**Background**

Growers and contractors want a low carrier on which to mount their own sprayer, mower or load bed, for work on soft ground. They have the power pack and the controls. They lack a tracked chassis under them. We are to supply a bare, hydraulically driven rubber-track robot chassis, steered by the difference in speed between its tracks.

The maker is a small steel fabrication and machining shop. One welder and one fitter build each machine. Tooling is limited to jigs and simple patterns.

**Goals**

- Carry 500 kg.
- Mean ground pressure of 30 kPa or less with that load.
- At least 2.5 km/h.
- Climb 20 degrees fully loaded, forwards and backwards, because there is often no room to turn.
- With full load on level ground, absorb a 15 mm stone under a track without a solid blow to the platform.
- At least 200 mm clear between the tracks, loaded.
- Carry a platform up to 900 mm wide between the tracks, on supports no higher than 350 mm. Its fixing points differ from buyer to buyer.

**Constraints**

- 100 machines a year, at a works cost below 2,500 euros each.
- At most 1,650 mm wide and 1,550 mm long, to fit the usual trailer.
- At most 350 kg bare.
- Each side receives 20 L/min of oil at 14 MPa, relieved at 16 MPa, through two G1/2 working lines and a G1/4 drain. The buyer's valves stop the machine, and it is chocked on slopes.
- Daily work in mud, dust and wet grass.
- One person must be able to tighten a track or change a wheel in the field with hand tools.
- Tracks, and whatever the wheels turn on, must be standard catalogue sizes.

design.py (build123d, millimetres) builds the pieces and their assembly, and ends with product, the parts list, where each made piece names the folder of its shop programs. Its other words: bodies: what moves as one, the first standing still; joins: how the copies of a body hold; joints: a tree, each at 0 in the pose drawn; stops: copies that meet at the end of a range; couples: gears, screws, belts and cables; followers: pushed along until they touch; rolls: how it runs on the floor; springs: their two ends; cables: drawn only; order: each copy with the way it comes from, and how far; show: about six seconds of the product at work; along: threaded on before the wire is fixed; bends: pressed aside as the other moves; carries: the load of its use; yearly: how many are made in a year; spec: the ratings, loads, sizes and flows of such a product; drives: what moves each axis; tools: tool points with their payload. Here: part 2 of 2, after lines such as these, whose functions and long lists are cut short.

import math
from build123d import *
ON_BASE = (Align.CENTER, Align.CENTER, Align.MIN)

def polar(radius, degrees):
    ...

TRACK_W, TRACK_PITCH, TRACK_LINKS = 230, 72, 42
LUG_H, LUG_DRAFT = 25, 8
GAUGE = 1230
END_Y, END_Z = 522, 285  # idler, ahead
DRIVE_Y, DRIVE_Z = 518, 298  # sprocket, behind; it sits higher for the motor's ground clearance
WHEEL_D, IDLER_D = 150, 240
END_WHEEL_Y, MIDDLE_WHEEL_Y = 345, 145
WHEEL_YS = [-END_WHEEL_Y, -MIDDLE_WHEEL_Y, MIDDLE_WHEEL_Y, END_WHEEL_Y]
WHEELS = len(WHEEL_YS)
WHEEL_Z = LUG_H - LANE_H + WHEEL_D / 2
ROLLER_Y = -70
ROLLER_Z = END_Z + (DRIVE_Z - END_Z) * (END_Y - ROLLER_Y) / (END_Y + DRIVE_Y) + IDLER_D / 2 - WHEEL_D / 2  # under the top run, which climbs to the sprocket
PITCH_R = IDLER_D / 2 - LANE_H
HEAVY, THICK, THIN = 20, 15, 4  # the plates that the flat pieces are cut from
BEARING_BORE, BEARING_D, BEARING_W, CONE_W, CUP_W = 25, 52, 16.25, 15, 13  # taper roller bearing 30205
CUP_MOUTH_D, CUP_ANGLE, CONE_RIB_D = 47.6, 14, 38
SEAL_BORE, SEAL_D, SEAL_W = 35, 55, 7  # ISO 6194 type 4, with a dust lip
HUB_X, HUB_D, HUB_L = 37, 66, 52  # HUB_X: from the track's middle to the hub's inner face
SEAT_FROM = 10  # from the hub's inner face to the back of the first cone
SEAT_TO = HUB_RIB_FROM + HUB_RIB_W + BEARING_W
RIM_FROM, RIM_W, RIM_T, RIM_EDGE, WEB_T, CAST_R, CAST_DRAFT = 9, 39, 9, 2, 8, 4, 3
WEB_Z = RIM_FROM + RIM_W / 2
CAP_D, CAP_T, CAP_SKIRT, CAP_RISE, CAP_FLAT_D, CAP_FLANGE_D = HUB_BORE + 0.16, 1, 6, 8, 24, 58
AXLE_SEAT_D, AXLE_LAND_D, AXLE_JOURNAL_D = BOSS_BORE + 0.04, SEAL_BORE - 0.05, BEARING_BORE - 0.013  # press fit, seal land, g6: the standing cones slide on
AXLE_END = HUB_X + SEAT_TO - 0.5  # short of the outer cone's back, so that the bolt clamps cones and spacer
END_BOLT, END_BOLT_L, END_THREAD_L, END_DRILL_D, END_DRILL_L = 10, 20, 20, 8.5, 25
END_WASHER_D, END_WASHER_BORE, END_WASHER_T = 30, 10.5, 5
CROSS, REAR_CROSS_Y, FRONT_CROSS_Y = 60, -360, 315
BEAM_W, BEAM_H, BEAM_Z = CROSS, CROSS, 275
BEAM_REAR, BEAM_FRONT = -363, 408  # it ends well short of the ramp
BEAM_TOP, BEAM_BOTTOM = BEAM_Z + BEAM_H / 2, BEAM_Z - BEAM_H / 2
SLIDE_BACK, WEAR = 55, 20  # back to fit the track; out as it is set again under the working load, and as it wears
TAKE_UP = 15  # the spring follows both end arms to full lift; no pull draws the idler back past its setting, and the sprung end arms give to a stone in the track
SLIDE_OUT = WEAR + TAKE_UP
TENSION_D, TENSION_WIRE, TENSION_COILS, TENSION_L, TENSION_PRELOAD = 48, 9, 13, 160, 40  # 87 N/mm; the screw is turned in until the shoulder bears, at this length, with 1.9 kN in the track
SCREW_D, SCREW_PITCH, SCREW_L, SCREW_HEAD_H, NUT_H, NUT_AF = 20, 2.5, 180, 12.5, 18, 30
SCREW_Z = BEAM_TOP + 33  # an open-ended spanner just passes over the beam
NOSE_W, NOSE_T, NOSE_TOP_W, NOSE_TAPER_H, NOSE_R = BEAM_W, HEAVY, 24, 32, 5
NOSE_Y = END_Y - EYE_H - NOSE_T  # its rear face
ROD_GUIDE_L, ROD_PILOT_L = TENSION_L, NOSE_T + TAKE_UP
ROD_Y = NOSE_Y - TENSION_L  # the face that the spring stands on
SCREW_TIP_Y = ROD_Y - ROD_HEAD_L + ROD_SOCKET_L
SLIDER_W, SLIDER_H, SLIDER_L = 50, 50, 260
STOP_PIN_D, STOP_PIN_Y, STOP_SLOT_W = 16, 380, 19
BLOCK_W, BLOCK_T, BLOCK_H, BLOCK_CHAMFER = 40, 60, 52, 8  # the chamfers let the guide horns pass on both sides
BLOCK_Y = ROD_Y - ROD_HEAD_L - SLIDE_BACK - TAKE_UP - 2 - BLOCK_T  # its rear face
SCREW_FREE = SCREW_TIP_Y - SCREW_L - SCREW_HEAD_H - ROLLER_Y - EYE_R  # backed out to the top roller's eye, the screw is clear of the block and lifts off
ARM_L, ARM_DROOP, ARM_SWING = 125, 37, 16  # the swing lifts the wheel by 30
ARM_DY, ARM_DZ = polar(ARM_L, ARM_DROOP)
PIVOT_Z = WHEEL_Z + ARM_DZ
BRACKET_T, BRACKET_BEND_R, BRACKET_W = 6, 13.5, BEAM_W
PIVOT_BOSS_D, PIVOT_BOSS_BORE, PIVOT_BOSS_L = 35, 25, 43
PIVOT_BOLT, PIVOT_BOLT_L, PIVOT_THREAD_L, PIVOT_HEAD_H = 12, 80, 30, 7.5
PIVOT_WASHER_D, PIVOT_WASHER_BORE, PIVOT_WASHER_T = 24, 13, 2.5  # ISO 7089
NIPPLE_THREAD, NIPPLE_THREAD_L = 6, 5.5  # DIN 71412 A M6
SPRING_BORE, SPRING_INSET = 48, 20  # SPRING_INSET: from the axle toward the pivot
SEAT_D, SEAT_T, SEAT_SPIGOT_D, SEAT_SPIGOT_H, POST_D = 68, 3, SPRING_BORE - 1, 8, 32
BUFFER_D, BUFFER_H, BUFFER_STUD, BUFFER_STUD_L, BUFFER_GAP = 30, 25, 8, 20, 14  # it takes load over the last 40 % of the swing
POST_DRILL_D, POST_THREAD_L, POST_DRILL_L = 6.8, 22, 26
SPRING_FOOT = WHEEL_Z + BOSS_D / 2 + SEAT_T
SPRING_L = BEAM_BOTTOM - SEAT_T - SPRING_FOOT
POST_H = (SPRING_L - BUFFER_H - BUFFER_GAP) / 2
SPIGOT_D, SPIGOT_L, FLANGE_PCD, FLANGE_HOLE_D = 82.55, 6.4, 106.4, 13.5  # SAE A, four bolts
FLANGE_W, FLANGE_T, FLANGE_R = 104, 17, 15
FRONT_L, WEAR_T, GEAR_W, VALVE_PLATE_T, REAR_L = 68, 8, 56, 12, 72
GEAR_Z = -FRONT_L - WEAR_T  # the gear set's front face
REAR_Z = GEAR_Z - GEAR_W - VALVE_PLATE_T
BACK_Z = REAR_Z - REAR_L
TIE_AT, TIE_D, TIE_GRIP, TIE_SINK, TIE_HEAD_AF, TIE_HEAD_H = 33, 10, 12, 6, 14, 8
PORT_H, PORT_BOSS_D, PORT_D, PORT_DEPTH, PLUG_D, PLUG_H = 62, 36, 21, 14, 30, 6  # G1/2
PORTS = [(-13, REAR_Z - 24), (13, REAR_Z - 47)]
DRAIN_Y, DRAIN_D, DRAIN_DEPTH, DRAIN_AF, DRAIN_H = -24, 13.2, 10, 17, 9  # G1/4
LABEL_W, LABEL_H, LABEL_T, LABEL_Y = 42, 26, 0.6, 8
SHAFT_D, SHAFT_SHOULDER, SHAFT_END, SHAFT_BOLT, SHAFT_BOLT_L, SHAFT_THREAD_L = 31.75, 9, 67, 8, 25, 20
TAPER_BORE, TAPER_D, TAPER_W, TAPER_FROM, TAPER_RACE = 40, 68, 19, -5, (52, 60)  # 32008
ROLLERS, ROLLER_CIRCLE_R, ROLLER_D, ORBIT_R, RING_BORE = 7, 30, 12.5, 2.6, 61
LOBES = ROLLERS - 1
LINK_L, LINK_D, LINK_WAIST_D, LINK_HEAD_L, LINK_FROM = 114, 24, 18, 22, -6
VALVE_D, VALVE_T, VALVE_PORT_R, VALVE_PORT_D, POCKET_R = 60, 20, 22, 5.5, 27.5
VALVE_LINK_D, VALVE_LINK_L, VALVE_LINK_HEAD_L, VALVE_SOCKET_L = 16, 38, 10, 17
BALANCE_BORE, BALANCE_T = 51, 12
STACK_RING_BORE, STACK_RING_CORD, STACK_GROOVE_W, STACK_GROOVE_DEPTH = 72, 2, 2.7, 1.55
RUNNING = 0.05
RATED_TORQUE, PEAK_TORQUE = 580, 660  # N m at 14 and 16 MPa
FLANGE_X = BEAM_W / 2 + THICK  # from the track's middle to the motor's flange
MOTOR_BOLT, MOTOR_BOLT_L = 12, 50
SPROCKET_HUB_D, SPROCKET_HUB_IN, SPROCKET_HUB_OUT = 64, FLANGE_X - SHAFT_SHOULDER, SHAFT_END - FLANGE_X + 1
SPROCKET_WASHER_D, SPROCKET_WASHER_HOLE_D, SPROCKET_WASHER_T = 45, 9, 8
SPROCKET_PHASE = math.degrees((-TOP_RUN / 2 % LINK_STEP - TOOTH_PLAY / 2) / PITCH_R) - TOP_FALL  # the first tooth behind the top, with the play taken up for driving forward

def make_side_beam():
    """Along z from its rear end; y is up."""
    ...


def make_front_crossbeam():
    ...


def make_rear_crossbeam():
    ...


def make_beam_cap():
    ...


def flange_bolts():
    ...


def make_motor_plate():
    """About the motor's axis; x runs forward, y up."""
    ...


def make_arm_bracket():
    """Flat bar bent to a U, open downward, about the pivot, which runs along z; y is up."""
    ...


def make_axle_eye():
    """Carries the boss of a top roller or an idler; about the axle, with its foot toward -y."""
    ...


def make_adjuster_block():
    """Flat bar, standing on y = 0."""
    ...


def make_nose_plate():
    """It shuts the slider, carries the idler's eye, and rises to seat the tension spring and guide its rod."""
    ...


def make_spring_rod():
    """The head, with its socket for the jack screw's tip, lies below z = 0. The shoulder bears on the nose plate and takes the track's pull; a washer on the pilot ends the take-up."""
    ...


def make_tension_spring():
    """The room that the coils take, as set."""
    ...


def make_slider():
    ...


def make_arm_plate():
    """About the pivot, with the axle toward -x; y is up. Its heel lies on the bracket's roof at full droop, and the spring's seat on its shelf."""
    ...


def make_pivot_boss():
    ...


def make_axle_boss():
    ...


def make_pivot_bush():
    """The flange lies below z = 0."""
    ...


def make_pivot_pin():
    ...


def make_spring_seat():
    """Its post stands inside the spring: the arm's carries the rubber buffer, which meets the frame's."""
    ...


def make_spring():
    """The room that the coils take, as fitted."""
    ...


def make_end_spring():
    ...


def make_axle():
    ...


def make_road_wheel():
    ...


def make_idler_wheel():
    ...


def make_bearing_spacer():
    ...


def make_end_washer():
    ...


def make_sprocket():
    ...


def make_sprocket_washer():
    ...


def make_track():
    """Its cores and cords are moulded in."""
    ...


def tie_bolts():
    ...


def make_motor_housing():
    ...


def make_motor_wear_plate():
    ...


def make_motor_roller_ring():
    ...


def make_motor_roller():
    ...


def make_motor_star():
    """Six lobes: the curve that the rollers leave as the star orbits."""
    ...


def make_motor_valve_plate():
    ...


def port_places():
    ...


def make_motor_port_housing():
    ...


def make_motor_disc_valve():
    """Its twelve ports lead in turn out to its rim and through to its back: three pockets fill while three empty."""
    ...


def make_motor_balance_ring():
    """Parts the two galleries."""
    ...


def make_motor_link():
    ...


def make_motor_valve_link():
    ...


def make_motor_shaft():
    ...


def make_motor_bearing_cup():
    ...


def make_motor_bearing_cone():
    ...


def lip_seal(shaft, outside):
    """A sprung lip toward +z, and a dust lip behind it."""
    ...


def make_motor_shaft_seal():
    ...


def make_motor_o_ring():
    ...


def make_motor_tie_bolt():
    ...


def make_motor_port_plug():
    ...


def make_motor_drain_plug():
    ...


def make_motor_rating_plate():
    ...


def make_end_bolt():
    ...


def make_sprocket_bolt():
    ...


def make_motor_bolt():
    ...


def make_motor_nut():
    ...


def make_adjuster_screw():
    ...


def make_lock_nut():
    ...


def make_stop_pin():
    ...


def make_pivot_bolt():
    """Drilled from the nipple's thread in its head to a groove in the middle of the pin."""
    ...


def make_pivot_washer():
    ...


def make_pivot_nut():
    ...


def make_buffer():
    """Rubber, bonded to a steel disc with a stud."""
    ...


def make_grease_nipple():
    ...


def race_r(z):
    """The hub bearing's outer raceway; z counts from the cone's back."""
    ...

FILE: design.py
def make_bearing_inner():
    """The cone; its rollers and cage count with it"""
    mouth = BEARING_W - CUP_W
    with BuildPart() as cone:
        with BuildSketch(Plane.XZ):
            Polygon((BEARING_BORE / 2, 0), (CONE_RIB_D / 2, 0), (race_r(mouth) - RUNNING / 2, mouth), (race_r(CONE_W) - RUNNING / 2, CONE_W), (BEARING_BORE / 2, CONE_W), align=None)
        revolve(axis=Axis.Z)
    return cone.part


def make_bearing_outer():
    """The cup."""
    mouth = BEARING_W - CUP_W
    with BuildPart() as cup:
        with BuildSketch(Plane.XZ):
            Polygon((race_r(mouth), mouth), (BEARING_D / 2, mouth), (BEARING_D / 2, BEARING_W), (race_r(BEARING_W), BEARING_W), align=None)
        revolve(axis=Axis.Z)
    return cup.part


def make_hub_seal():
    return lip_seal(AXLE_LAND_D, SEAL_D)


def make_hub_cap():
    """A pressed dome; z = 0 is the hub's outer face."""
    with BuildPart() as cap:
        Cylinder(CAP_FLANGE_D / 2, CAP_T, align=ON_BASE)  # it stops on this flange, and is levered off by it
        for wall, mode in ((0, Mode.ADD), (CAP_T, Mode.SUBTRACT)):
            with BuildSketch(Plane.XZ):
                with BuildLine():
                    Polyline((CAP_FLAT_D / 2, CAP_RISE - wall), (0, CAP_RISE - wall), (0, -CAP_SKIRT), (CAP_D / 2 - wall, -CAP_SKIRT), (CAP_D / 2 - wall, -wall))
                    TangentArc((CAP_FLAT_D / 2, CAP_RISE - wall), (CAP_D / 2 - wall, -wall), tangent=(1, 0))
                make_face()
            revolve(axis=Axis.Z, mode=mode)
    return cap.part


# ================================================================ places

SIDES = {"left": -1, "right": 1}
BOTH_WAYS = (1, -1)
SIDE_VIEW = Plane.YZ.location  # x forward, y up, z to the right


def across(side, y, z, way=1):
    """In a track's middle plane, with z across the machine to the right (way 1) or left."""
    return Pos(side * GAUGE / 2, y, z) * SIDE_VIEW * Rot(0, 90 - 90 * way, 0)


def forward(side, y, z):
    """In a track's middle plane, with z forward and y up."""
    return Pos(side * GAUGE / 2, y, z) * Rot(90, 180, 0)


def up(height):
    return Pos(0, 0, height)


FLIP = Rot(180, 0, 0)
STATIONS = [(side, y, 1 if y < 0 else -1) for side in SIDES.values() for y in WHEEL_YS]  # 1: the arm trails; -1: it leads
PIVOTS = [across(side, y + way * ARM_DY, PIVOT_Z, way) for side, y, way in STATIONS]
PIVOT_BOLTS = [across(side, y + way * ARM_DY, PIVOT_Z, side) for side, y, way in STATIONS]  # heads and nipples outboard
SPRINGS = [Pos(side * GAUGE / 2, y + way * SPRING_INSET, SPRING_FOOT) for side, y, way in STATIONS]
END_ARMS = [k for k, (_, y, _) in enumerate(STATIONS) if abs(y) == END_WHEEL_Y]
MIDDLE_ARMS = [k for k in range(len(STATIONS)) if k not in END_ARMS]
RODS = [forward(side, ROD_Y, SCREW_Z) for side in SIDES.values()]
AXLES = [(side, y, WHEEL_Z) for side, y, _ in STATIONS] + [(side, y, z) for y, z in ((ROLLER_Y, ROLLER_Z), (END_Y, END_Z)) for side in SIDES.values()]  # arms, top rollers, idlers
HUBS = [across(side, y, z, way) * up(HUB_X) for side, y, z in AXLES for way in BOTH_WAYS]
ROAD_HUBS = 2 * (len(STATIONS) + len(SIDES))
BEARINGS = [up(SEAT_FROM), up(SEAT_TO) * FLIP]
AXLE_ENDS, ROD_ENDS = [p * up(SEAT_TO) for p in HUBS], [p * up(ROD_GUIDE_L + ROD_PILOT_L) for p in RODS]
MOTORS = [across(side, -DRIVE_Y, DRIVE_Z, side) * up(-FLANGE_X) for side in SIDES.values()]
SHAFTS = [motor * Rot(0, 0, 90 + side * SPROCKET_PHASE) for motor, side in zip(MOTORS, SIDES.values())]
STACK_FACES = (-FRONT_L, GEAR_Z, GEAR_Z - GEAR_W, REAR_Z)
TAPERS = [up(TAPER_FROM - TAPER_W), up(TAPER_W - FRONT_L) * FLIP]
LINK_TILT = math.degrees(math.asin(ORBIT_R / (LINK_L - LINK_HEAD_L)))
LINK_PLACE = up(LINK_FROM - LINK_HEAD_L / 2) * Rot(0, -LINK_TILT, 0) * up(LINK_HEAD_L / 2)
VALVE_LINK_TILT = math.degrees(math.asin(ORBIT_R / (VALVE_LINK_L - VALVE_LINK_HEAD_L)))
VALVE_LINK_PLACE = Pos(ORBIT_R, 0, LINK_FROM - LINK_L - 1 - VALVE_LINK_HEAD_L / 2) * Rot(0, VALVE_LINK_TILT, 0) * up(VALVE_LINK_HEAD_L / 2)

if __name__ == "__main__":
    side_beam, beam_cap, motor_plate, arm_bracket, adjuster_block = make_side_beam(), make_beam_cap(), make_motor_plate(), make_arm_bracket(), make_adjuster_block()
    slider, nose_plate, stop_pin, adjuster_screw, lock_nut = make_slider(), make_nose_plate(), make_stop_pin(), make_adjuster_screw(), make_lock_nut()
    spring_rod, tension_spring, axle_eye = make_spring_rod(), make_tension_spring(), make_axle_eye()
    arm_plate, pivot_boss, axle_boss, pivot_bush, pivot_pin = make_arm_plate(), make_pivot_boss(), make_axle_boss(), make_pivot_bush(), make_pivot_pin()
    pivot_bolt, pivot_washer, pivot_nut, grease_nipple = make_pivot_bolt(), make_pivot_washer(), make_pivot_nut(), make_grease_nipple()
    spring_seat, spring, end_spring, buffer, axle, road_wheel, idler_wheel = make_spring_seat(), make_spring(), make_end_spring(), make_buffer(), make_axle(), make_road_wheel(), make_idler_wheel()
    bearing_inner, bearing_outer, bearing_spacer, hub_seal, hub_cap = make_bearing_inner(), make_bearing_outer(), make_bearing_spacer(), make_hub_seal(), make_hub_cap()
    end_washer, end_bolt, motor_bolt, motor_nut = make_end_washer(), make_end_bolt(), make_motor_bolt(), make_motor_nut()
    sprocket, sprocket_washer, sprocket_bolt, track = make_sprocket(), make_sprocket_washer(), make_sprocket_bolt(), make_track()
    housing, wear_plate, roller_ring, valve_plate, port_housing = make_motor_housing(), make_motor_wear_plate(), make_motor_roller_ring(), make_motor_valve_plate(), make_motor_port_housing()
    shaft, link, star, roller, valve_link, disc_valve, balance_ring = make_motor_shaft(), make_motor_link(), make_motor_star(), make_motor_roller(), make_motor_valve_link(), make_motor_disc_valve(), make_motor_balance_ring()
    cup, cone, shaft_seal, o_ring, tie_bolt = make_motor_bearing_cup(), make_motor_bearing_cone(), make_motor_shaft_seal(), make_motor_o_ring(), make_motor_tie_bolt()
    port_plug, drain_plug, rating_plate = make_motor_port_plug(), make_motor_drain_plug(), make_motor_rating_plate()
    sides = SIDES.values()
    assembly = Compound(children=[
        *[forward(s, BEAM_REAR, BEAM_Z) * side_beam for s in sides],  # Side beam
        Pos(0, FRONT_CROSS_Y, BEAM_Z) * SIDE_VIEW * make_front_crossbeam(),  # Front crossbeam-1
        Pos(0, REAR_CROSS_Y, BEAM_Z) * SIDE_VIEW * make_rear_crossbeam(),  # Rear crossbeam-1
        *[forward(s, BEAM_REAR - THIN, BEAM_Z) * beam_cap for s in sides],  # Beam cap
        *[across(s, -DRIVE_Y, DRIVE_Z) * up(-s * (FLANGE_X - THICK / 2) - THICK / 2) * motor_plate for s in sides],  # Motor plate
        *[p * arm_bracket for p in PIVOTS],  # Arm bracket
        *[forward(s, BLOCK_Y, BEAM_TOP) * adjuster_block for s in sides],  # Adjuster block
        *[p * up(-SEAT_T) * spring_seat for p in SPRINGS],  # Spring seat
        *[p * up(SPRING_L + SEAT_T) * FLIP * spring_seat for p in SPRINGS],  # Spring seat
        *[SPRINGS[k] * spring for k in MIDDLE_ARMS],  # Spring
        *[SPRINGS[k] * end_spring for k in END_ARMS],  # End spring
        *[p * up(POST_H) * buffer for p in SPRINGS],  # Buffer
        *[p * arm_plate for p in PIVOTS],  # Arm plate
        *[p * pivot_boss for p in PIVOTS],  # Pivot boss
        *[p * turn * up(-PIVOT_BOSS_L / 2) * pivot_bush for p in PIVOT_BOLTS for turn in (FLIP, Location())],  # Pivot bush
        *[p * pivot_pin for p in PIVOT_BOLTS],  # Pivot pin
        *[p * up(BRACKET_W / 2) * pivot_bolt for p in PIVOT_BOLTS],  # Pivot bolt
        *[p * up(BRACKET_W / 2 + PIVOT_HEAD_H) * grease_nipple for p in PIVOT_BOLTS],  # Grease nipple
        *[p * FLIP * up(BRACKET_W / 2) * pivot_washer for p in PIVOT_BOLTS],  # Pivot washer
        *[p * FLIP * up(BRACKET_W / 2 + PIVOT_WASHER_T) * pivot_nut for p in PIVOT_BOLTS],  # Pivot nut
        *[forward(s, NOSE_Y - SLIDER_L, BEAM_Z) * slider for s in sides],  # Slider
        *[forward(s, NOSE_Y, BEAM_Z) * nose_plate for s in sides],  # Nose plate
        *[across(s, y, z) * Rot(0, 0, turn) * axle_eye for y, z, turn in ((ROLLER_Y, ROLLER_Z, 0), (END_Y, END_Z, -90)) for s in sides],  # Axle eye
        *[across(s, STOP_PIN_Y, BEAM_Z) * up(-BEAM_W / 2) * stop_pin for s in sides],  # Stop pin
        *[p * spring_rod for p in RODS],  # Spring rod
        *[p * tension_spring for p in RODS],  # Tension spring
        *[forward(s, SCREW_TIP_Y - SCREW_L, SCREW_Z) * FLIP * adjuster_screw for s in sides],  # Adjuster screw
        *[forward(s, BLOCK_Y - NUT_H, SCREW_Z) * lock_nut for s in sides],  # Lock nut
        *[across(s, y, z) * axle_boss for s, y, z in AXLES],  # Axle boss
        *[across(s, y, z, s) * axle for s, y, z in AXLES],  # Axle
        *[p * road_wheel for p in HUBS[:ROAD_HUBS]],  # Road wheel
        *[p * idler_wheel for p in HUBS[ROAD_HUBS:]],  # Idler wheel
        *[p * b * bearing_inner for p in HUBS for b in BEARINGS],  # Bearing inner
        *[p * b * bearing_outer for p in HUBS for b in BEARINGS],  # Bearing outer
        *[p * up(SEAT_FROM + CONE_W) * bearing_spacer for p in HUBS],  # Bearing spacer
        *[p * hub_seal for p in HUBS],  # Hub seal
        *[p * end_washer for p in AXLE_ENDS + ROD_ENDS],  # End washer
        *[p * up(END_WASHER_T) * end_bolt for p in AXLE_ENDS + ROD_ENDS],  # End bolt
        *[p * up(HUB_L) * hub_cap for p in HUBS],  # Hub cap
        *[m * housing for m in MOTORS],  # Motor housing
        *[m * wear_plate for m in MOTORS],  # Motor wear plate
        *[m * roller_ring for m in MOTORS],  # Motor roller ring
        *[m * Pos(*polar(ROLLER_CIRCLE_R, 360 * k / ROLLERS), GEAR_Z) * roller for m in MOTORS for k in range(ROLLERS)],  # Motor roller
        *[m * valve_plate for m in MOTORS],  # Motor valve plate
        *[m * port_housing for m in MOTORS],  # Motor port housing
        *[m * up(REAR_Z - VALVE_T - BALANCE_T) * balance_ring for m in MOTORS],  # Motor balance ring
        *[m * up(z - STACK_GROOVE_DEPTH / 2) * o_ring for m in MOTORS for z in STACK_FACES],  # Motor O-ring
        *[m * p * up(BACK_Z + TIE_SINK) * FLIP * tie_bolt for m in MOTORS for p in tie_bolts()],  # Motor tie bolt
        *[m * p * port_plug for m in MOTORS for p in port_places()],  # Motor port plug
        *[m * Pos(0, DRAIN_Y, BACK_Z) * FLIP * drain_plug for m in MOTORS],  # Motor drain plug
        *[m * Pos(0, LABEL_Y, BACK_Z) * rating_plate for m in MOTORS],  # Motor rating plate
        *[m * up(SPIGOT_L - 1) * FLIP * shaft_seal for m in MOTORS],  # Motor shaft seal
        *[m * p * cup for m in MOTORS for p in TAPERS],  # Motor bearing cup
        *[m * p * cone for m in MOTORS for p in TAPERS],  # Motor bearing cone
        *[p * shaft for p in SHAFTS],  # Motor shaft
        *[m * LINK_PLACE * link for m in MOTORS],  # Motor link
        *[m * Pos(ORBIT_R, 0, GEAR_Z) * star for m in MOTORS],  # Motor star
        *[m * VALVE_LINK_PLACE * valve_link for m in MOTORS],  # Motor valve link
        *[m * up(REAR_Z) * disc_valve for m in MOTORS],  # Motor disc valve
        *[m * p * up(THICK) * motor_bolt for m in MOTORS for p in flange_bolts()],  # Flange bolt
        *[m * p * up(-FLANGE_T) * FLIP * motor_nut for m in MOTORS for p in flange_bolts()],  # Flange nut
        *[p * up(FLANGE_X) * sprocket for p in SHAFTS],  # Sprocket
        *[p * up(FLANGE_X + SPROCKET_HUB_OUT) * sprocket_washer for p in SHAFTS],  # Sprocket washer
        *[p * up(FLANGE_X + SPROCKET_HUB_OUT + SPROCKET_WASHER_T) * sprocket_bolt for p in SHAFTS],  # Sprocket bolt
        *[Pos(s * GAUGE / 2, 0, 0) * track for s in sides],  # Track
    ])

# ================================================================ product


def nth(piece, index):
    return f"{piece}-{index + 1}"


def some(piece, group, size):
    """The copies of a piece that belong to one of its groups of this size."""
    return [nth(piece, group * size + k) for k in range(size)]


def point(place):
    return [round(v, 3) for v in place.position]


def put(copies, way, travel):
    return {"put": copies if isinstance(copies, list) else [copies], "from": list(way), "travel": travel}


def aside(name, steps, way, travel):
    """Built aside as a group, then put in."""
    return [{"group": name, "steps": steps}, put("@" + name, way, travel)]


X, Y, Z, DOWN, BACK = (1, 0, 0), (0, 1, 0), (0, 0, 1), (0, 0, -1), (0, -1, 0)
BLACK, BLUE = "black paint", "#12a8f2 paint"
MOTOR = "cycloidal orbital hydraulic motor, 2000 series, 305 cm3, 14 MPa, SAE A four-bolt flange, 14-tooth 12/24 splined shaft"
HUB_BEARING = "taper roller bearing 30205, 25 x 52 x 16.25"  # packed with lithium EP2 grease; the cap comes off to repack it


def made(folder, material="structural steel S355", finish=BLACK, **more):
    return {"folder": folder, "material": material, "finish": finish, **more}


def motor_part(grams, finish="steel", material="steel", **more):
    return {"bought": MOTOR, "material": material, "finish": finish, "grams": grams, **more}


def tapped(d, pitch, start, end, male=False):
    return {"male": male, "d": d, "pitch": pitch, "from": list(start), "to": list(end)}


pieces = {
    "Side beam": made("side_beam"),
    "Front crossbeam": made("front_crossbeam"),
    "Rear crossbeam": made("rear_crossbeam"),
    "Beam cap": made("beam_cap"),
    "Motor plate": made("motor_plate"),
    "Arm bracket": made("arm_bracket"),
    "Adjuster block": made("adjuster_block", threads=[tapped(SCREW_D, SCREW_PITCH, (0, SCREW_Z - BEAM_TOP, 0), (0, SCREW_Z - BEAM_TOP, BLOCK_T))]),
    "Spring seat": made("spring_seat", threads=[tapped(BUFFER_STUD, 1.25, (0, 0, SEAT_T + POST_H), (0, 0, SEAT_T + POST_H - POST_THREAD_L))]),
    "Spring": made("spring", "spring steel"),
    "End spring": made("end_spring", "spring steel"),
    "Arm plate": made("arm_plate"),
    "Pivot boss": made("pivot_boss"),
    "Pivot bush": made("pivot_bush", "phosphor bronze", "bronze"),
    "Pivot pin": made("pivot_pin", "hardened shaft steel", "steel"),
    "Slider": made("slider"),
    "Nose plate": made("nose_plate"),
    "Spring rod": made("spring_rod", "steel C45", "zinc steel"),
    "Tension spring": made("tension_spring", "spring steel"),
    "Axle eye": made("axle_eye"),
    "Axle boss": made("axle_boss"),
    "Axle": made("axle", "steel C45", "steel"),
    "Road wheel": made("road_wheel", "ductile iron"),
    "Idler wheel": made("idler_wheel", "ductile iron"),
    "Bearing spacer": made("bearing_spacer", "free-cutting steel 11SMnPb30", "steel"),
    "End washer": made("end_washer", "steel C45", "zinc steel"),
    "Sprocket": made("sprocket", "alloy steel 42CrMo4"),
    "Sprocket washer": made("sprocket_washer", "steel C45"),
    "Track": {"bought": f"rubber track {TRACK_W} x {TRACK_PITCH} x {TRACK_LINKS}, an endless drive belt with forged cores and steel cords", "material": "rubber NR", "finish": "#505054 rubber", "grams": 52000},
    "Bearing inner": {"bought": HUB_BEARING, "material": "steel", "finish": "steel", "grams": 105},
    "Bearing outer": {"bought": HUB_BEARING, "material": "steel", "finish": "steel", "grams": 49},
    "Hub seal": {"bought": f"rotary shaft lip seal with dust lip, ISO 6194, {SEAL_BORE} x {SEAL_D} x {SEAL_W}", "material": "rubber NBR", "finish": "black rubber", "grams": 15},  # its lips are drawn as fitted
    "Hub cap": {"bought": "pressed steel hub grease cap 52", "material": "steel", "finish": BLACK, "grams": 31},
    "End bolt": {"bought": f"ISO4017 M{END_BOLT}x{END_BOLT_L} with locking patch"},
    "Pivot bolt": {
        "bought": f"greasable shackle bolt M{PIVOT_BOLT} x {PIVOT_BOLT_L}, class 10.9",
        "material": "steel",
        "finish": "zinc steel",
        "grams": 83,
        "threads": [tapped(PIVOT_BOLT, 1.75, (0, 0, PIVOT_THREAD_L - PIVOT_BOLT_L), (0, 0, -PIVOT_BOLT_L), male=True), tapped(NIPPLE_THREAD, 1, (0, 0, PIVOT_HEAD_H), (0, 0, PIVOT_HEAD_H - NIPPLE_THREAD_L - 1))],
    },
    "Pivot washer": {"bought": f"ISO7089 M{PIVOT_BOLT}"},
    "Pivot nut": {"bought": f"ISO7040 M{PIVOT_BOLT}"},
    "Buffer": {"bought": f"rubber buffer {BUFFER_D} x {BUFFER_H}, 70 Shore A, with an M{BUFFER_STUD} x {BUFFER_STUD_L} stud", "material": "rubber NR", "finish": "black rubber", "grams": 38, "threads": [tapped(BUFFER_STUD, 1.25, (0, 0, 0), (0, 0, -BUFFER_STUD_L), male=True)]},
    "Grease nipple": {"bought": "grease nipple DIN 71412 A M6", "material": "steel", "finish": "zinc steel", "grams": 3, "threads": [tapped(NIPPLE_THREAD, 1, (0, 0, 0), (0, 0, -NIPPLE_THREAD_L), male=True)]},
    "Stop pin": {"bought": f"ISO2338 {STOP_PIN_D}x{BEAM_W}"},
    "Adjuster screw": {"bought": f"ISO4017 M{SCREW_D}x{SCREW_L}"},
    "Lock nut": {"bought": f"ISO4032 M{SCREW_D}"},
    "Flange bolt": {"bought": f"ISO4017 M{MOTOR_BOLT}x{MOTOR_BOLT_L}"},
    "Flange nut": {"bought": f"ISO7040 M{MOTOR_BOLT}"},
    "Sprocket bolt": {"bought": f"ISO4017 M{SHAFT_BOLT}x{SHAFT_BOLT_L} with locking patch"},
    "Motor housing": motor_part(2400, BLUE, "cast iron"),
    "Motor wear plate": motor_part(420, BLUE),
    "Motor roller ring": motor_part(1850, BLUE),
    "Motor roller": motor_part(54),
    "Motor valve plate": motor_part(730, BLUE),
    "Motor port housing": motor_part(3200, BLUE, "cast iron"),
    "Motor balance ring": motor_part(75),
    "Motor O-ring": motor_part(1, "black rubber", "rubber NBR"),
    "Motor tie bolt": motor_part(105, BLUE),
    "Motor port plug": motor_part(7, BLUE, "PP"),
    "Motor drain plug": motor_part(28, BLUE),
    "Motor rating plate": motor_part(2, "aluminium", "aluminium"),
    "Motor shaft seal": motor_part(15, "black rubber", "rubber NBR"),
    "Motor bearing cup": motor_part(110),
    "Motor bearing cone": motor_part(160),
    "Motor shaft": motor_part(920, threads=[tapped(SHAFT_BOLT, 1.25, (0, 0, SHAFT_END), (0, 0, SHAFT_END - SHAFT_THREAD_L))]),
    "Motor link": motor_part(290),
    "Motor star": motor_part(580),
    "Motor valve link": motor_part(45),
    "Motor disc valve": motor_part(365),
}
MOTOR_COPIES = {"Motor roller": ROLLERS, "Motor O-ring": len(STACK_FACES), "Motor tie bolt": 4, "Motor port plug": len(PORTS), "Motor bearing cup": 2, "Motor bearing cone": 2}

bodies, joins, joints, stops, couples, followers, springs, bends, drives = {"frame": []}, [], [], [], [], [], [], [], []
welding, fitting, wheeling, driving = [], [], [], []  # the four stages of the order of assembly


def joint(name, kind, on, copies, at, axis=X, **more):
    bodies[name] = copies
    joints.append({"name": name, "type": kind, "on": on, "moves": name, "at": at, "axis": list(axis), **more})

def axle_set(index, carrier, name, track, sprocket):
    """An axle pressed into its boss, with a wheel on each end that the track turns."""
    side, y, z = AXLES[index]
    axle = nth("Axle", index)
    joins.append([axle, nth("Axle boss", index), "press"])
    bodies[carrier] += [nth("Axle boss", index), axle]
    for hub, way in zip((2 * index, 2 * index + 1), BOTH_WAYS):
        wheel_copy = nth("Road wheel", hub) if hub < ROAD_HUBS else nth("Idler wheel", hub - ROAD_HUBS)
        cones, cups = some("Bearing inner", hub, 2), some("Bearing outer", hub, 2)
        spacer, seal, washer, bolt, cap = (nth(piece, hub) for piece in ("Bearing spacer", "Hub seal", "End washer", "End bolt", "Hub cap"))
        wheel_name = f"{name} {'outer' if way == side else 'inner'}"
        bodies[carrier] += [*cones, spacer, washer, bolt]
        joint(wheel_name, "hinge", carrier, [wheel_copy, *cups, seal, cap], point(HUBS[hub] * up(WEB_Z)))
        couples.append({"follows": wheel_name, "drive": sprocket[0], "between": [wheel_copy, sprocket[1]], "belt": track})
        joins.extend([c, wheel_copy, "press"] for c in (*cups, seal, cap))
        # Cups and seal are pressed in on the bench; the hub slides on by hand, and the axle centres the spacer
        out, back = (way, 0, 0), (-way, 0, 0)
        steps = [{"put": [wheel_copy]}, put(cups[1], out, 30), put(cups[0], back, 35), put(cones[0], back, 35), put(seal, back, 20)]
        wheeling.extend([*aside(wheel_name + " hub", steps, out, 70), put(spacer, out, 40), put(cones[1], out, 30), put(washer, out, 25), put(bolt, out, 40), put(cap, out, 20)])
    return put(axle, (side, 0, 0), 2 * AXLE_END)


def eye_set(index, carrier, name, track, sprocket, way):
    """An eye is welded round its boss and bored, and takes its axle on the bench; then its feet are welded on."""
    eye, boss = nth("Axle eye", index - len(STATIONS)), nth("Axle boss", index)
    joins.append([boss, eye, "weld"])
    bodies[carrier].append(eye)
    return aside(name + " eye", [{"put": [eye]}, put(boss, X, 50), axle_set(index, carrier, name, track, sprocket)], way, 30)


for n, (side_name, side) in enumerate(SIDES.items()):
    outward, inward = (side, 0, 0), (-side, 0, 0)
    beam, plate, block, track_copy = (nth(piece, n) for piece in ("Side beam", "Motor plate", "Adjuster block", "Track"))
    drive = (f"{side_name} sprocket", nth("Sprocket", n))
    roller_axle, idler_axle = len(STATIONS) + n, len(STATIONS) + len(SIDES) + n

    # Side frame: MAG welded in a jig; the 4 mm beads are not drawn
    stations = range(n * WHEELS, (n + 1) * WHEELS)
    under = [nth("Arm bracket", k) for k in stations] + [nth("Spring seat", len(STATIONS) + k) for k in stations]
    joins += [[c, beam, "weld"] for c in (nth("Beam cap", n), plate, *under, block, nth("Axle eye", n), "Front crossbeam-1")] + [["Rear crossbeam-1", plate, "weld"]]
    eye_group, eye_step = eye_set(roller_axle, "frame", f"{side_name} top roller", track_copy, drive, Z)
    steps = [{"put": [beam]}, put(nth("Beam cap", n), BACK, 30), put(plate, inward, 30), put(under[WHEELS:], DOWN, 30), put(under[:WHEELS], DOWN, 30), put(block, Z, 30), eye_group, eye_step]
    welding.append({"group": f"{side_name} side frame", "steps": steps})

    # Swing arms: the ground lifts them; each goes into its bracket with the pin in its bushes, and a cramp holds it against the spring while the bolt is pushed through
    for k in stations:
        name, leaning = f"{side_name} arm {k % WHEELS + 1}", STATIONS[k][2]
        arm, boss, bracket, seat, buffer_copy = (nth(piece, k) for piece in ("Arm plate", "Pivot boss", "Arm bracket", "Spring seat", "Buffer"))
        pin, bolt, washer, nut, nipple = (nth(piece, k) for piece in ("Pivot pin", "Pivot bolt", "Pivot washer", "Pivot nut", "Grease nipple"))
        bushes, upper_seat = some("Pivot bush", k, 2), nth("Spring seat", len(STATIONS) + k)
        coil = nth("End spring", END_ARMS.index(k)) if k in END_ARMS else nth("Spring", MIDDLE_ARMS.index(k))
        joint(name, "hinge", "frame", [arm, boss, seat, buffer_copy, *bushes], point(PIVOTS[k]), (-leaning, 0, 0), range=[0, ARM_SWING], holds_by="load")
        stops += [{"joint": name, "at": 0, "between": [arm, bracket]}, {"joint": name, "at": ARM_SWING, "between": [buffer_copy, upper_seat]}]
        springs.append({"copy": coil, "from": ["frame", point(SPRINGS[k] * up(SPRING_L))], "to": [name, point(SPRINGS[k])]})
        bends.append([buffer_copy, upper_seat])
        joins += [[c, arm, "weld"] for c in (boss, nth("Axle boss", k), seat)] + [[c, boss, "press"] for c in bushes]
        steps = [{"put": [arm]}, put(boss, X, 50), put(nth("Axle boss", k), X, 50), put(seat, Z, 100), put(bushes[0], outward, 30), put(bushes[1], inward, 30)]
        steps += [axle_set(k, name, f"{side_name} road wheel {k % WHEELS + 1}", track_copy, drive), put(pin, outward, 60), put(buffer_copy, Z, 30), put(coil, Z, 100)]
        fitting += [*aside(name, steps, DOWN, 100), put(bolt, outward, 90), put(washer, inward, 30), put(nut, inward, 30), put(nipple, outward, 20)]

    # Tensioner: the screw pushes the rod, and the rod's shoulder the idler, against the track's pull; the lock nut is backed off first.
    # A bench press holds the rod against its spring while the washer is bolted on
    slide, recoil, adjuster, lock = (f"{side_name} {word}" for word in ("tensioner", "recoil", "adjuster", "lock nut"))
    tube, nose, rod, coil, screw, nut, stop = (nth(piece, n) for piece in ("Slider", "Nose plate", "Spring rod", "Tension spring", "Adjuster screw", "Lock nut", "Stop pin"))
    washer, bolt = nth("End washer", len(HUBS) + n), nth("End bolt", len(HUBS) + n)
    back, out, eased, loose = (360 * travel / SCREW_PITCH for travel in (SCREW_FREE, WEAR, TAKE_UP, SCREW_L - SCREW_TIP_Y + BLOCK_Y - NUT_H))
    joint(slide, "slide", "frame", [tube, nose], point(forward(side, STOP_PIN_Y, BEAM_Z)), Y, range=[-SLIDE_BACK, SLIDE_OUT])  # a new track lets it out only as the end arms rise
    joint(recoil, "slide", slide, [rod, washer, bolt], point(forward(side, NOSE_Y + NOSE_T / 2, SCREW_Z)), Y, range=[-TAKE_UP, 0], after={adjuster: -eased}, holds_by="load")  # the spring extends once the track is slack, and recoils as far as the shoulder
    joint(adjuster, "screw", "frame", [screw], point(forward(side, BLOCK_Y + BLOCK_T / 2, SCREW_Z)), Y, range=[-back, out], pitch=SCREW_PITCH, after={lock: -out - 180}, holds_by=[nut, block])
    joint(lock, "screw", adjuster, [nut], point(forward(side, BLOCK_Y - NUT_H / 2, SCREW_Z)), Y, range=[-loose, 0], pitch=SCREW_PITCH)
    followers.append({"joint": slide, "between": [rod, screw], "toward": -1})
    springs.append({"copy": coil, "from": [recoil, point(RODS[n])], "to": [slide, point(RODS[n] * up(TENSION_L))]})
    stops += [{"joint": slide, "at": at, "between": [tube, stop]} for at in (-SLIDE_BACK, SLIDE_OUT)]
    stops.append({"joint": adjuster, "at": -back, "between": [screw, nth("Axle eye", n)]})
    stops += [{"joint": recoil, "at": -TAKE_UP, "between": [washer, nose]}, {"joint": recoil, "at": 0, "between": [rod, nose]}]
    joins += [[tube, nose, "weld"], [nth("Axle eye", len(SIDES) + n), nose, "weld"], [stop, beam, "press"]]
    steps = [{"put": [tube]}, put(nose, Y, 30), *eye_set(idler_axle, slide, f"{side_name} idler", track_copy, drive, Y)]
    steps += [put(coil, BACK, 30), put(rod, BACK, ROD_GUIDE_L + ROD_PILOT_L + 10), put(washer, Y, 25), put(bolt, Y, 40)]
    fitting += [*aside(slide, steps, Y, SLIDER_L), put(stop, outward, 80), {"group": adjuster, "steps": [{"put": [screw]}, put(nut, Y, SCREW_L)]}]
    fitting.append({"put": ["@" + adjuster], "path": [[0, SCREW_PITCH - SCREW_FREE, 0], [0, 0, 120]]})

    # Drive: oil orbits the star six times for each turn; its links turn the shaft and the disc valve
    shaft_copy, link_copy, star_copy, valve_link_copy, valve_copy = (nth(piece, n) for piece in ("Motor shaft", "Motor link", "Motor star", "Motor valve link", "Motor disc valve"))
    fixing = [nth("Sprocket washer", n), nth("Sprocket bolt", n)]
    orbit, spin, valve = (f"{side_name} motor {word}" for word in ("orbit", "star", "valve"))
    joint(drive[0], "hinge", "frame", [shaft_copy, *some("Motor bearing cone", n, 2), drive[1], *fixing], point(MOTORS[n] * up(-FRONT_L / 2)), (-1, 0, 0))
    joint(orbit, "hinge", "frame", [link_copy, valve_link_copy], point(MOTORS[n] * up(LINK_FROM - LINK_HEAD_L / 2)), (-1, 0, 0))
    joint(spin, "hinge", orbit, [star_copy], point(MOTORS[n] * Pos(ORBIT_R, 0, LINK_FROM - LINK_L + LINK_HEAD_L / 2)), (-1, 0, 0))
    joint(valve, "hinge", "frame", [valve_copy], point(MOTORS[n] * up(REAR_Z - VALVE_T / 2)), (-1, 0, 0))
    couples += [
        {"follows": orbit, "drive": drive[0], "ratio": -LOBES, "between": [link_copy, shaft_copy], "unit": True},
        {"follows": spin, "drive": orbit, "ratio": -ROLLERS / LOBES, "between": [star_copy, link_copy], "unit": True},
        {"follows": valve, "drive": orbit, "ratio": -1 / LOBES, "between": [valve_copy, valve_link_copy], "unit": True},
    ]
    drives.append({"joint": drive[0], "by": [nth("Motor housing", n), shaft_copy], "rated": RATED_TORQUE, "peak": PEAK_TORQUE, "speed": 360, "brake": False})
    motor = [c for piece, entry in pieces.items() if entry.get("bought") == MOTOR for c in some(piece, n, MOTOR_COPIES.get(piece, 1))]
    driving += [put(motor, inward, 120), put(some("Flange bolt", n, 4), outward, 70)]
    driving += [{"put": [c], "path": [[-side * 20, 0, 0], list((MOTORS[n] * p).x_axis.direction * 40)]} for c, p in zip(some("Flange nut", n, 4), flange_bolts())]
    driving += [put(drive[1], outward, 80), put(fixing[0], outward, 20), put(fixing[1], outward, 40)]

welding += [{"put": ["@left side frame"]}, put(["Front crossbeam-1", "Rear crossbeam-1"], X, 50), put("@right side frame", X, 50)]
tracking = [{"put": [nth("Track", n)], "in_place": "wound"} for n in range(len(SIDES))]  # an endless track, levered over the retracted idler

# Oil runs from one port through the valve into a pocket of the gear set that grows, and from one that shrinks to the other port
flows = []
for motor in MOTORS:
    inlet, outlet = (point(motor * port * up(-PORT_DEPTH - 4)) for port in port_places())
    growing, shrinking = (point(motor * Pos(*polar(POCKET_R, way * 540 / ROLLERS), GEAR_Z - GEAR_W / 2)) for way in BOTH_WAYS)
    flows += [{"of": "hydraulic oil", "bar": 160, "in": start, "out": end} for start, end in ((inlet, growing), (shrinking, outlet))]

RUN_UP, LEAD, SHOW_SPEED = 500, 200, 550
bump, rolled = [], RUN_UP
for lifted in range(WHEELS - 1, -2, -1):
    run = WHEEL_YS[lifted + 1] - WHEEL_YS[lifted] if 0 <= lifted < WHEELS - 1 else LEAD
    rolled += run
    arms = {f"{name} arm {arm + 1}": ARM_SWING * (arm == lifted) for name in SIDES for arm in range(WHEELS)}
    bump.append({"move": {"roll": rolled, **arms}, "seconds": round(run / SHOW_SPEED, 2), "steady": True})

product = {
    "name": "Hydraulic rubber-track robot chassis",
    "yearly": 100,
    "pieces": pieces,
    "bodies": bodies,
    "joins": joins,
    "joints": joints,
    "stops": stops,
    "couples": couples,
    "followers": followers,
    "springs": springs,
    "bends": bends,
    "drives": drives,
    "tools": [{"on": "Front crossbeam-1", "at": [0, 0, BEAM_Z + CROSS / 2], "payload_kg": 500}],  # the middle of the buyer's deck, which lies on both crossbeams
    "carries": [{"on": ["Front crossbeam-1", "Rear crossbeam-1"], "newtons": 4900}],
    "rolls": {"along": list(Y), "wheels": [["left sprocket", "Sprocket-1"], ["right sprocket", "Sprocket-2"]]},  # it rolls on the tracks that these drive, and steers by their difference
    # Supply: none is fitted, and the motors' ports are plugged as shipped. The buyer's power pack feeds each motor 20 L/min at 14 MPa (relief
    # at 16) through its two G1/2 ports, and takes the leakage from its G1/4 drain. There is no brake, encoder, sensor or board: the pack's
    # stop button centres both spools, and the shut ports stop the tracks. The motors leak, so on a slope it creeps and must be chocked.
    "cables": [],
    "order": welding + fitting + wheeling + driving + tracking,
    "show": [{"move": {"roll": RUN_UP}, "seconds": 1}, *bump, {"move": {"roll": 0}, "seconds": 3}],
    "spec": {
        "grams": 310000,
        "size": [GAUGE + TRACK_W, END_Y + DRIVE_Y + 2 * (PITCH_R + LUG_H), DRIVE_Z + PITCH_R + LUG_H],
        "flows": flows,
        "loads": [
            *[{"joint": f"{name} sprocket", "newton_metres": PEAK_TORQUE} for name in SIDES],
            {"on": nth("Axle", WHEELS - 1), "newtons": 5900, "way": list(Z)},  # half the loaded machine, times 1.5, on the front road wheels
            {"on": nth("Axle", WHEELS - 2), "newtons": 5900, "way": list(Z), "at": point(HUBS[2 * WHEELS - 4] * up(WEB_Z))},  # the same from a stone under one wheel of a pair
            {"on": nth("Road wheel", 0), "newtons": 2800, "way": list(X), "at": point(Pos(0, 0, RIM_T / 2 - WHEEL_D / 2) * HUBS[0] * up(RIM_FROM))},  # the horns on one rim in a skid turn
            {"on": nth("Idler wheel", 0), "newtons": 2800, "way": list(X), "at": point(Pos(0, 0, RIM_T / 2 - IDLER_D / 2) * HUBS[ROAD_HUBS] * up(RIM_FROM))},
            {"on": nth("Axle", WHEELS), "newtons": 6500, "way": [0, *polar(1, 79)]},  # the rear wheels on a climb, under their load and the track's full pull
            {"on": nth("Axle", len(AXLES) - 1), "newtons": 9200, "way": list(BACK)},  # both runs of the track on the idler, stalled in reverse
            {"on": "Nose plate-1", "newtons": 22000, "way": list(Y), "at": point(forward(-1, NOSE_Y, SCREW_Z))},  # the jack screw's thrust under a hand's full 87 N m, with its thread friction
        ],
    },
}
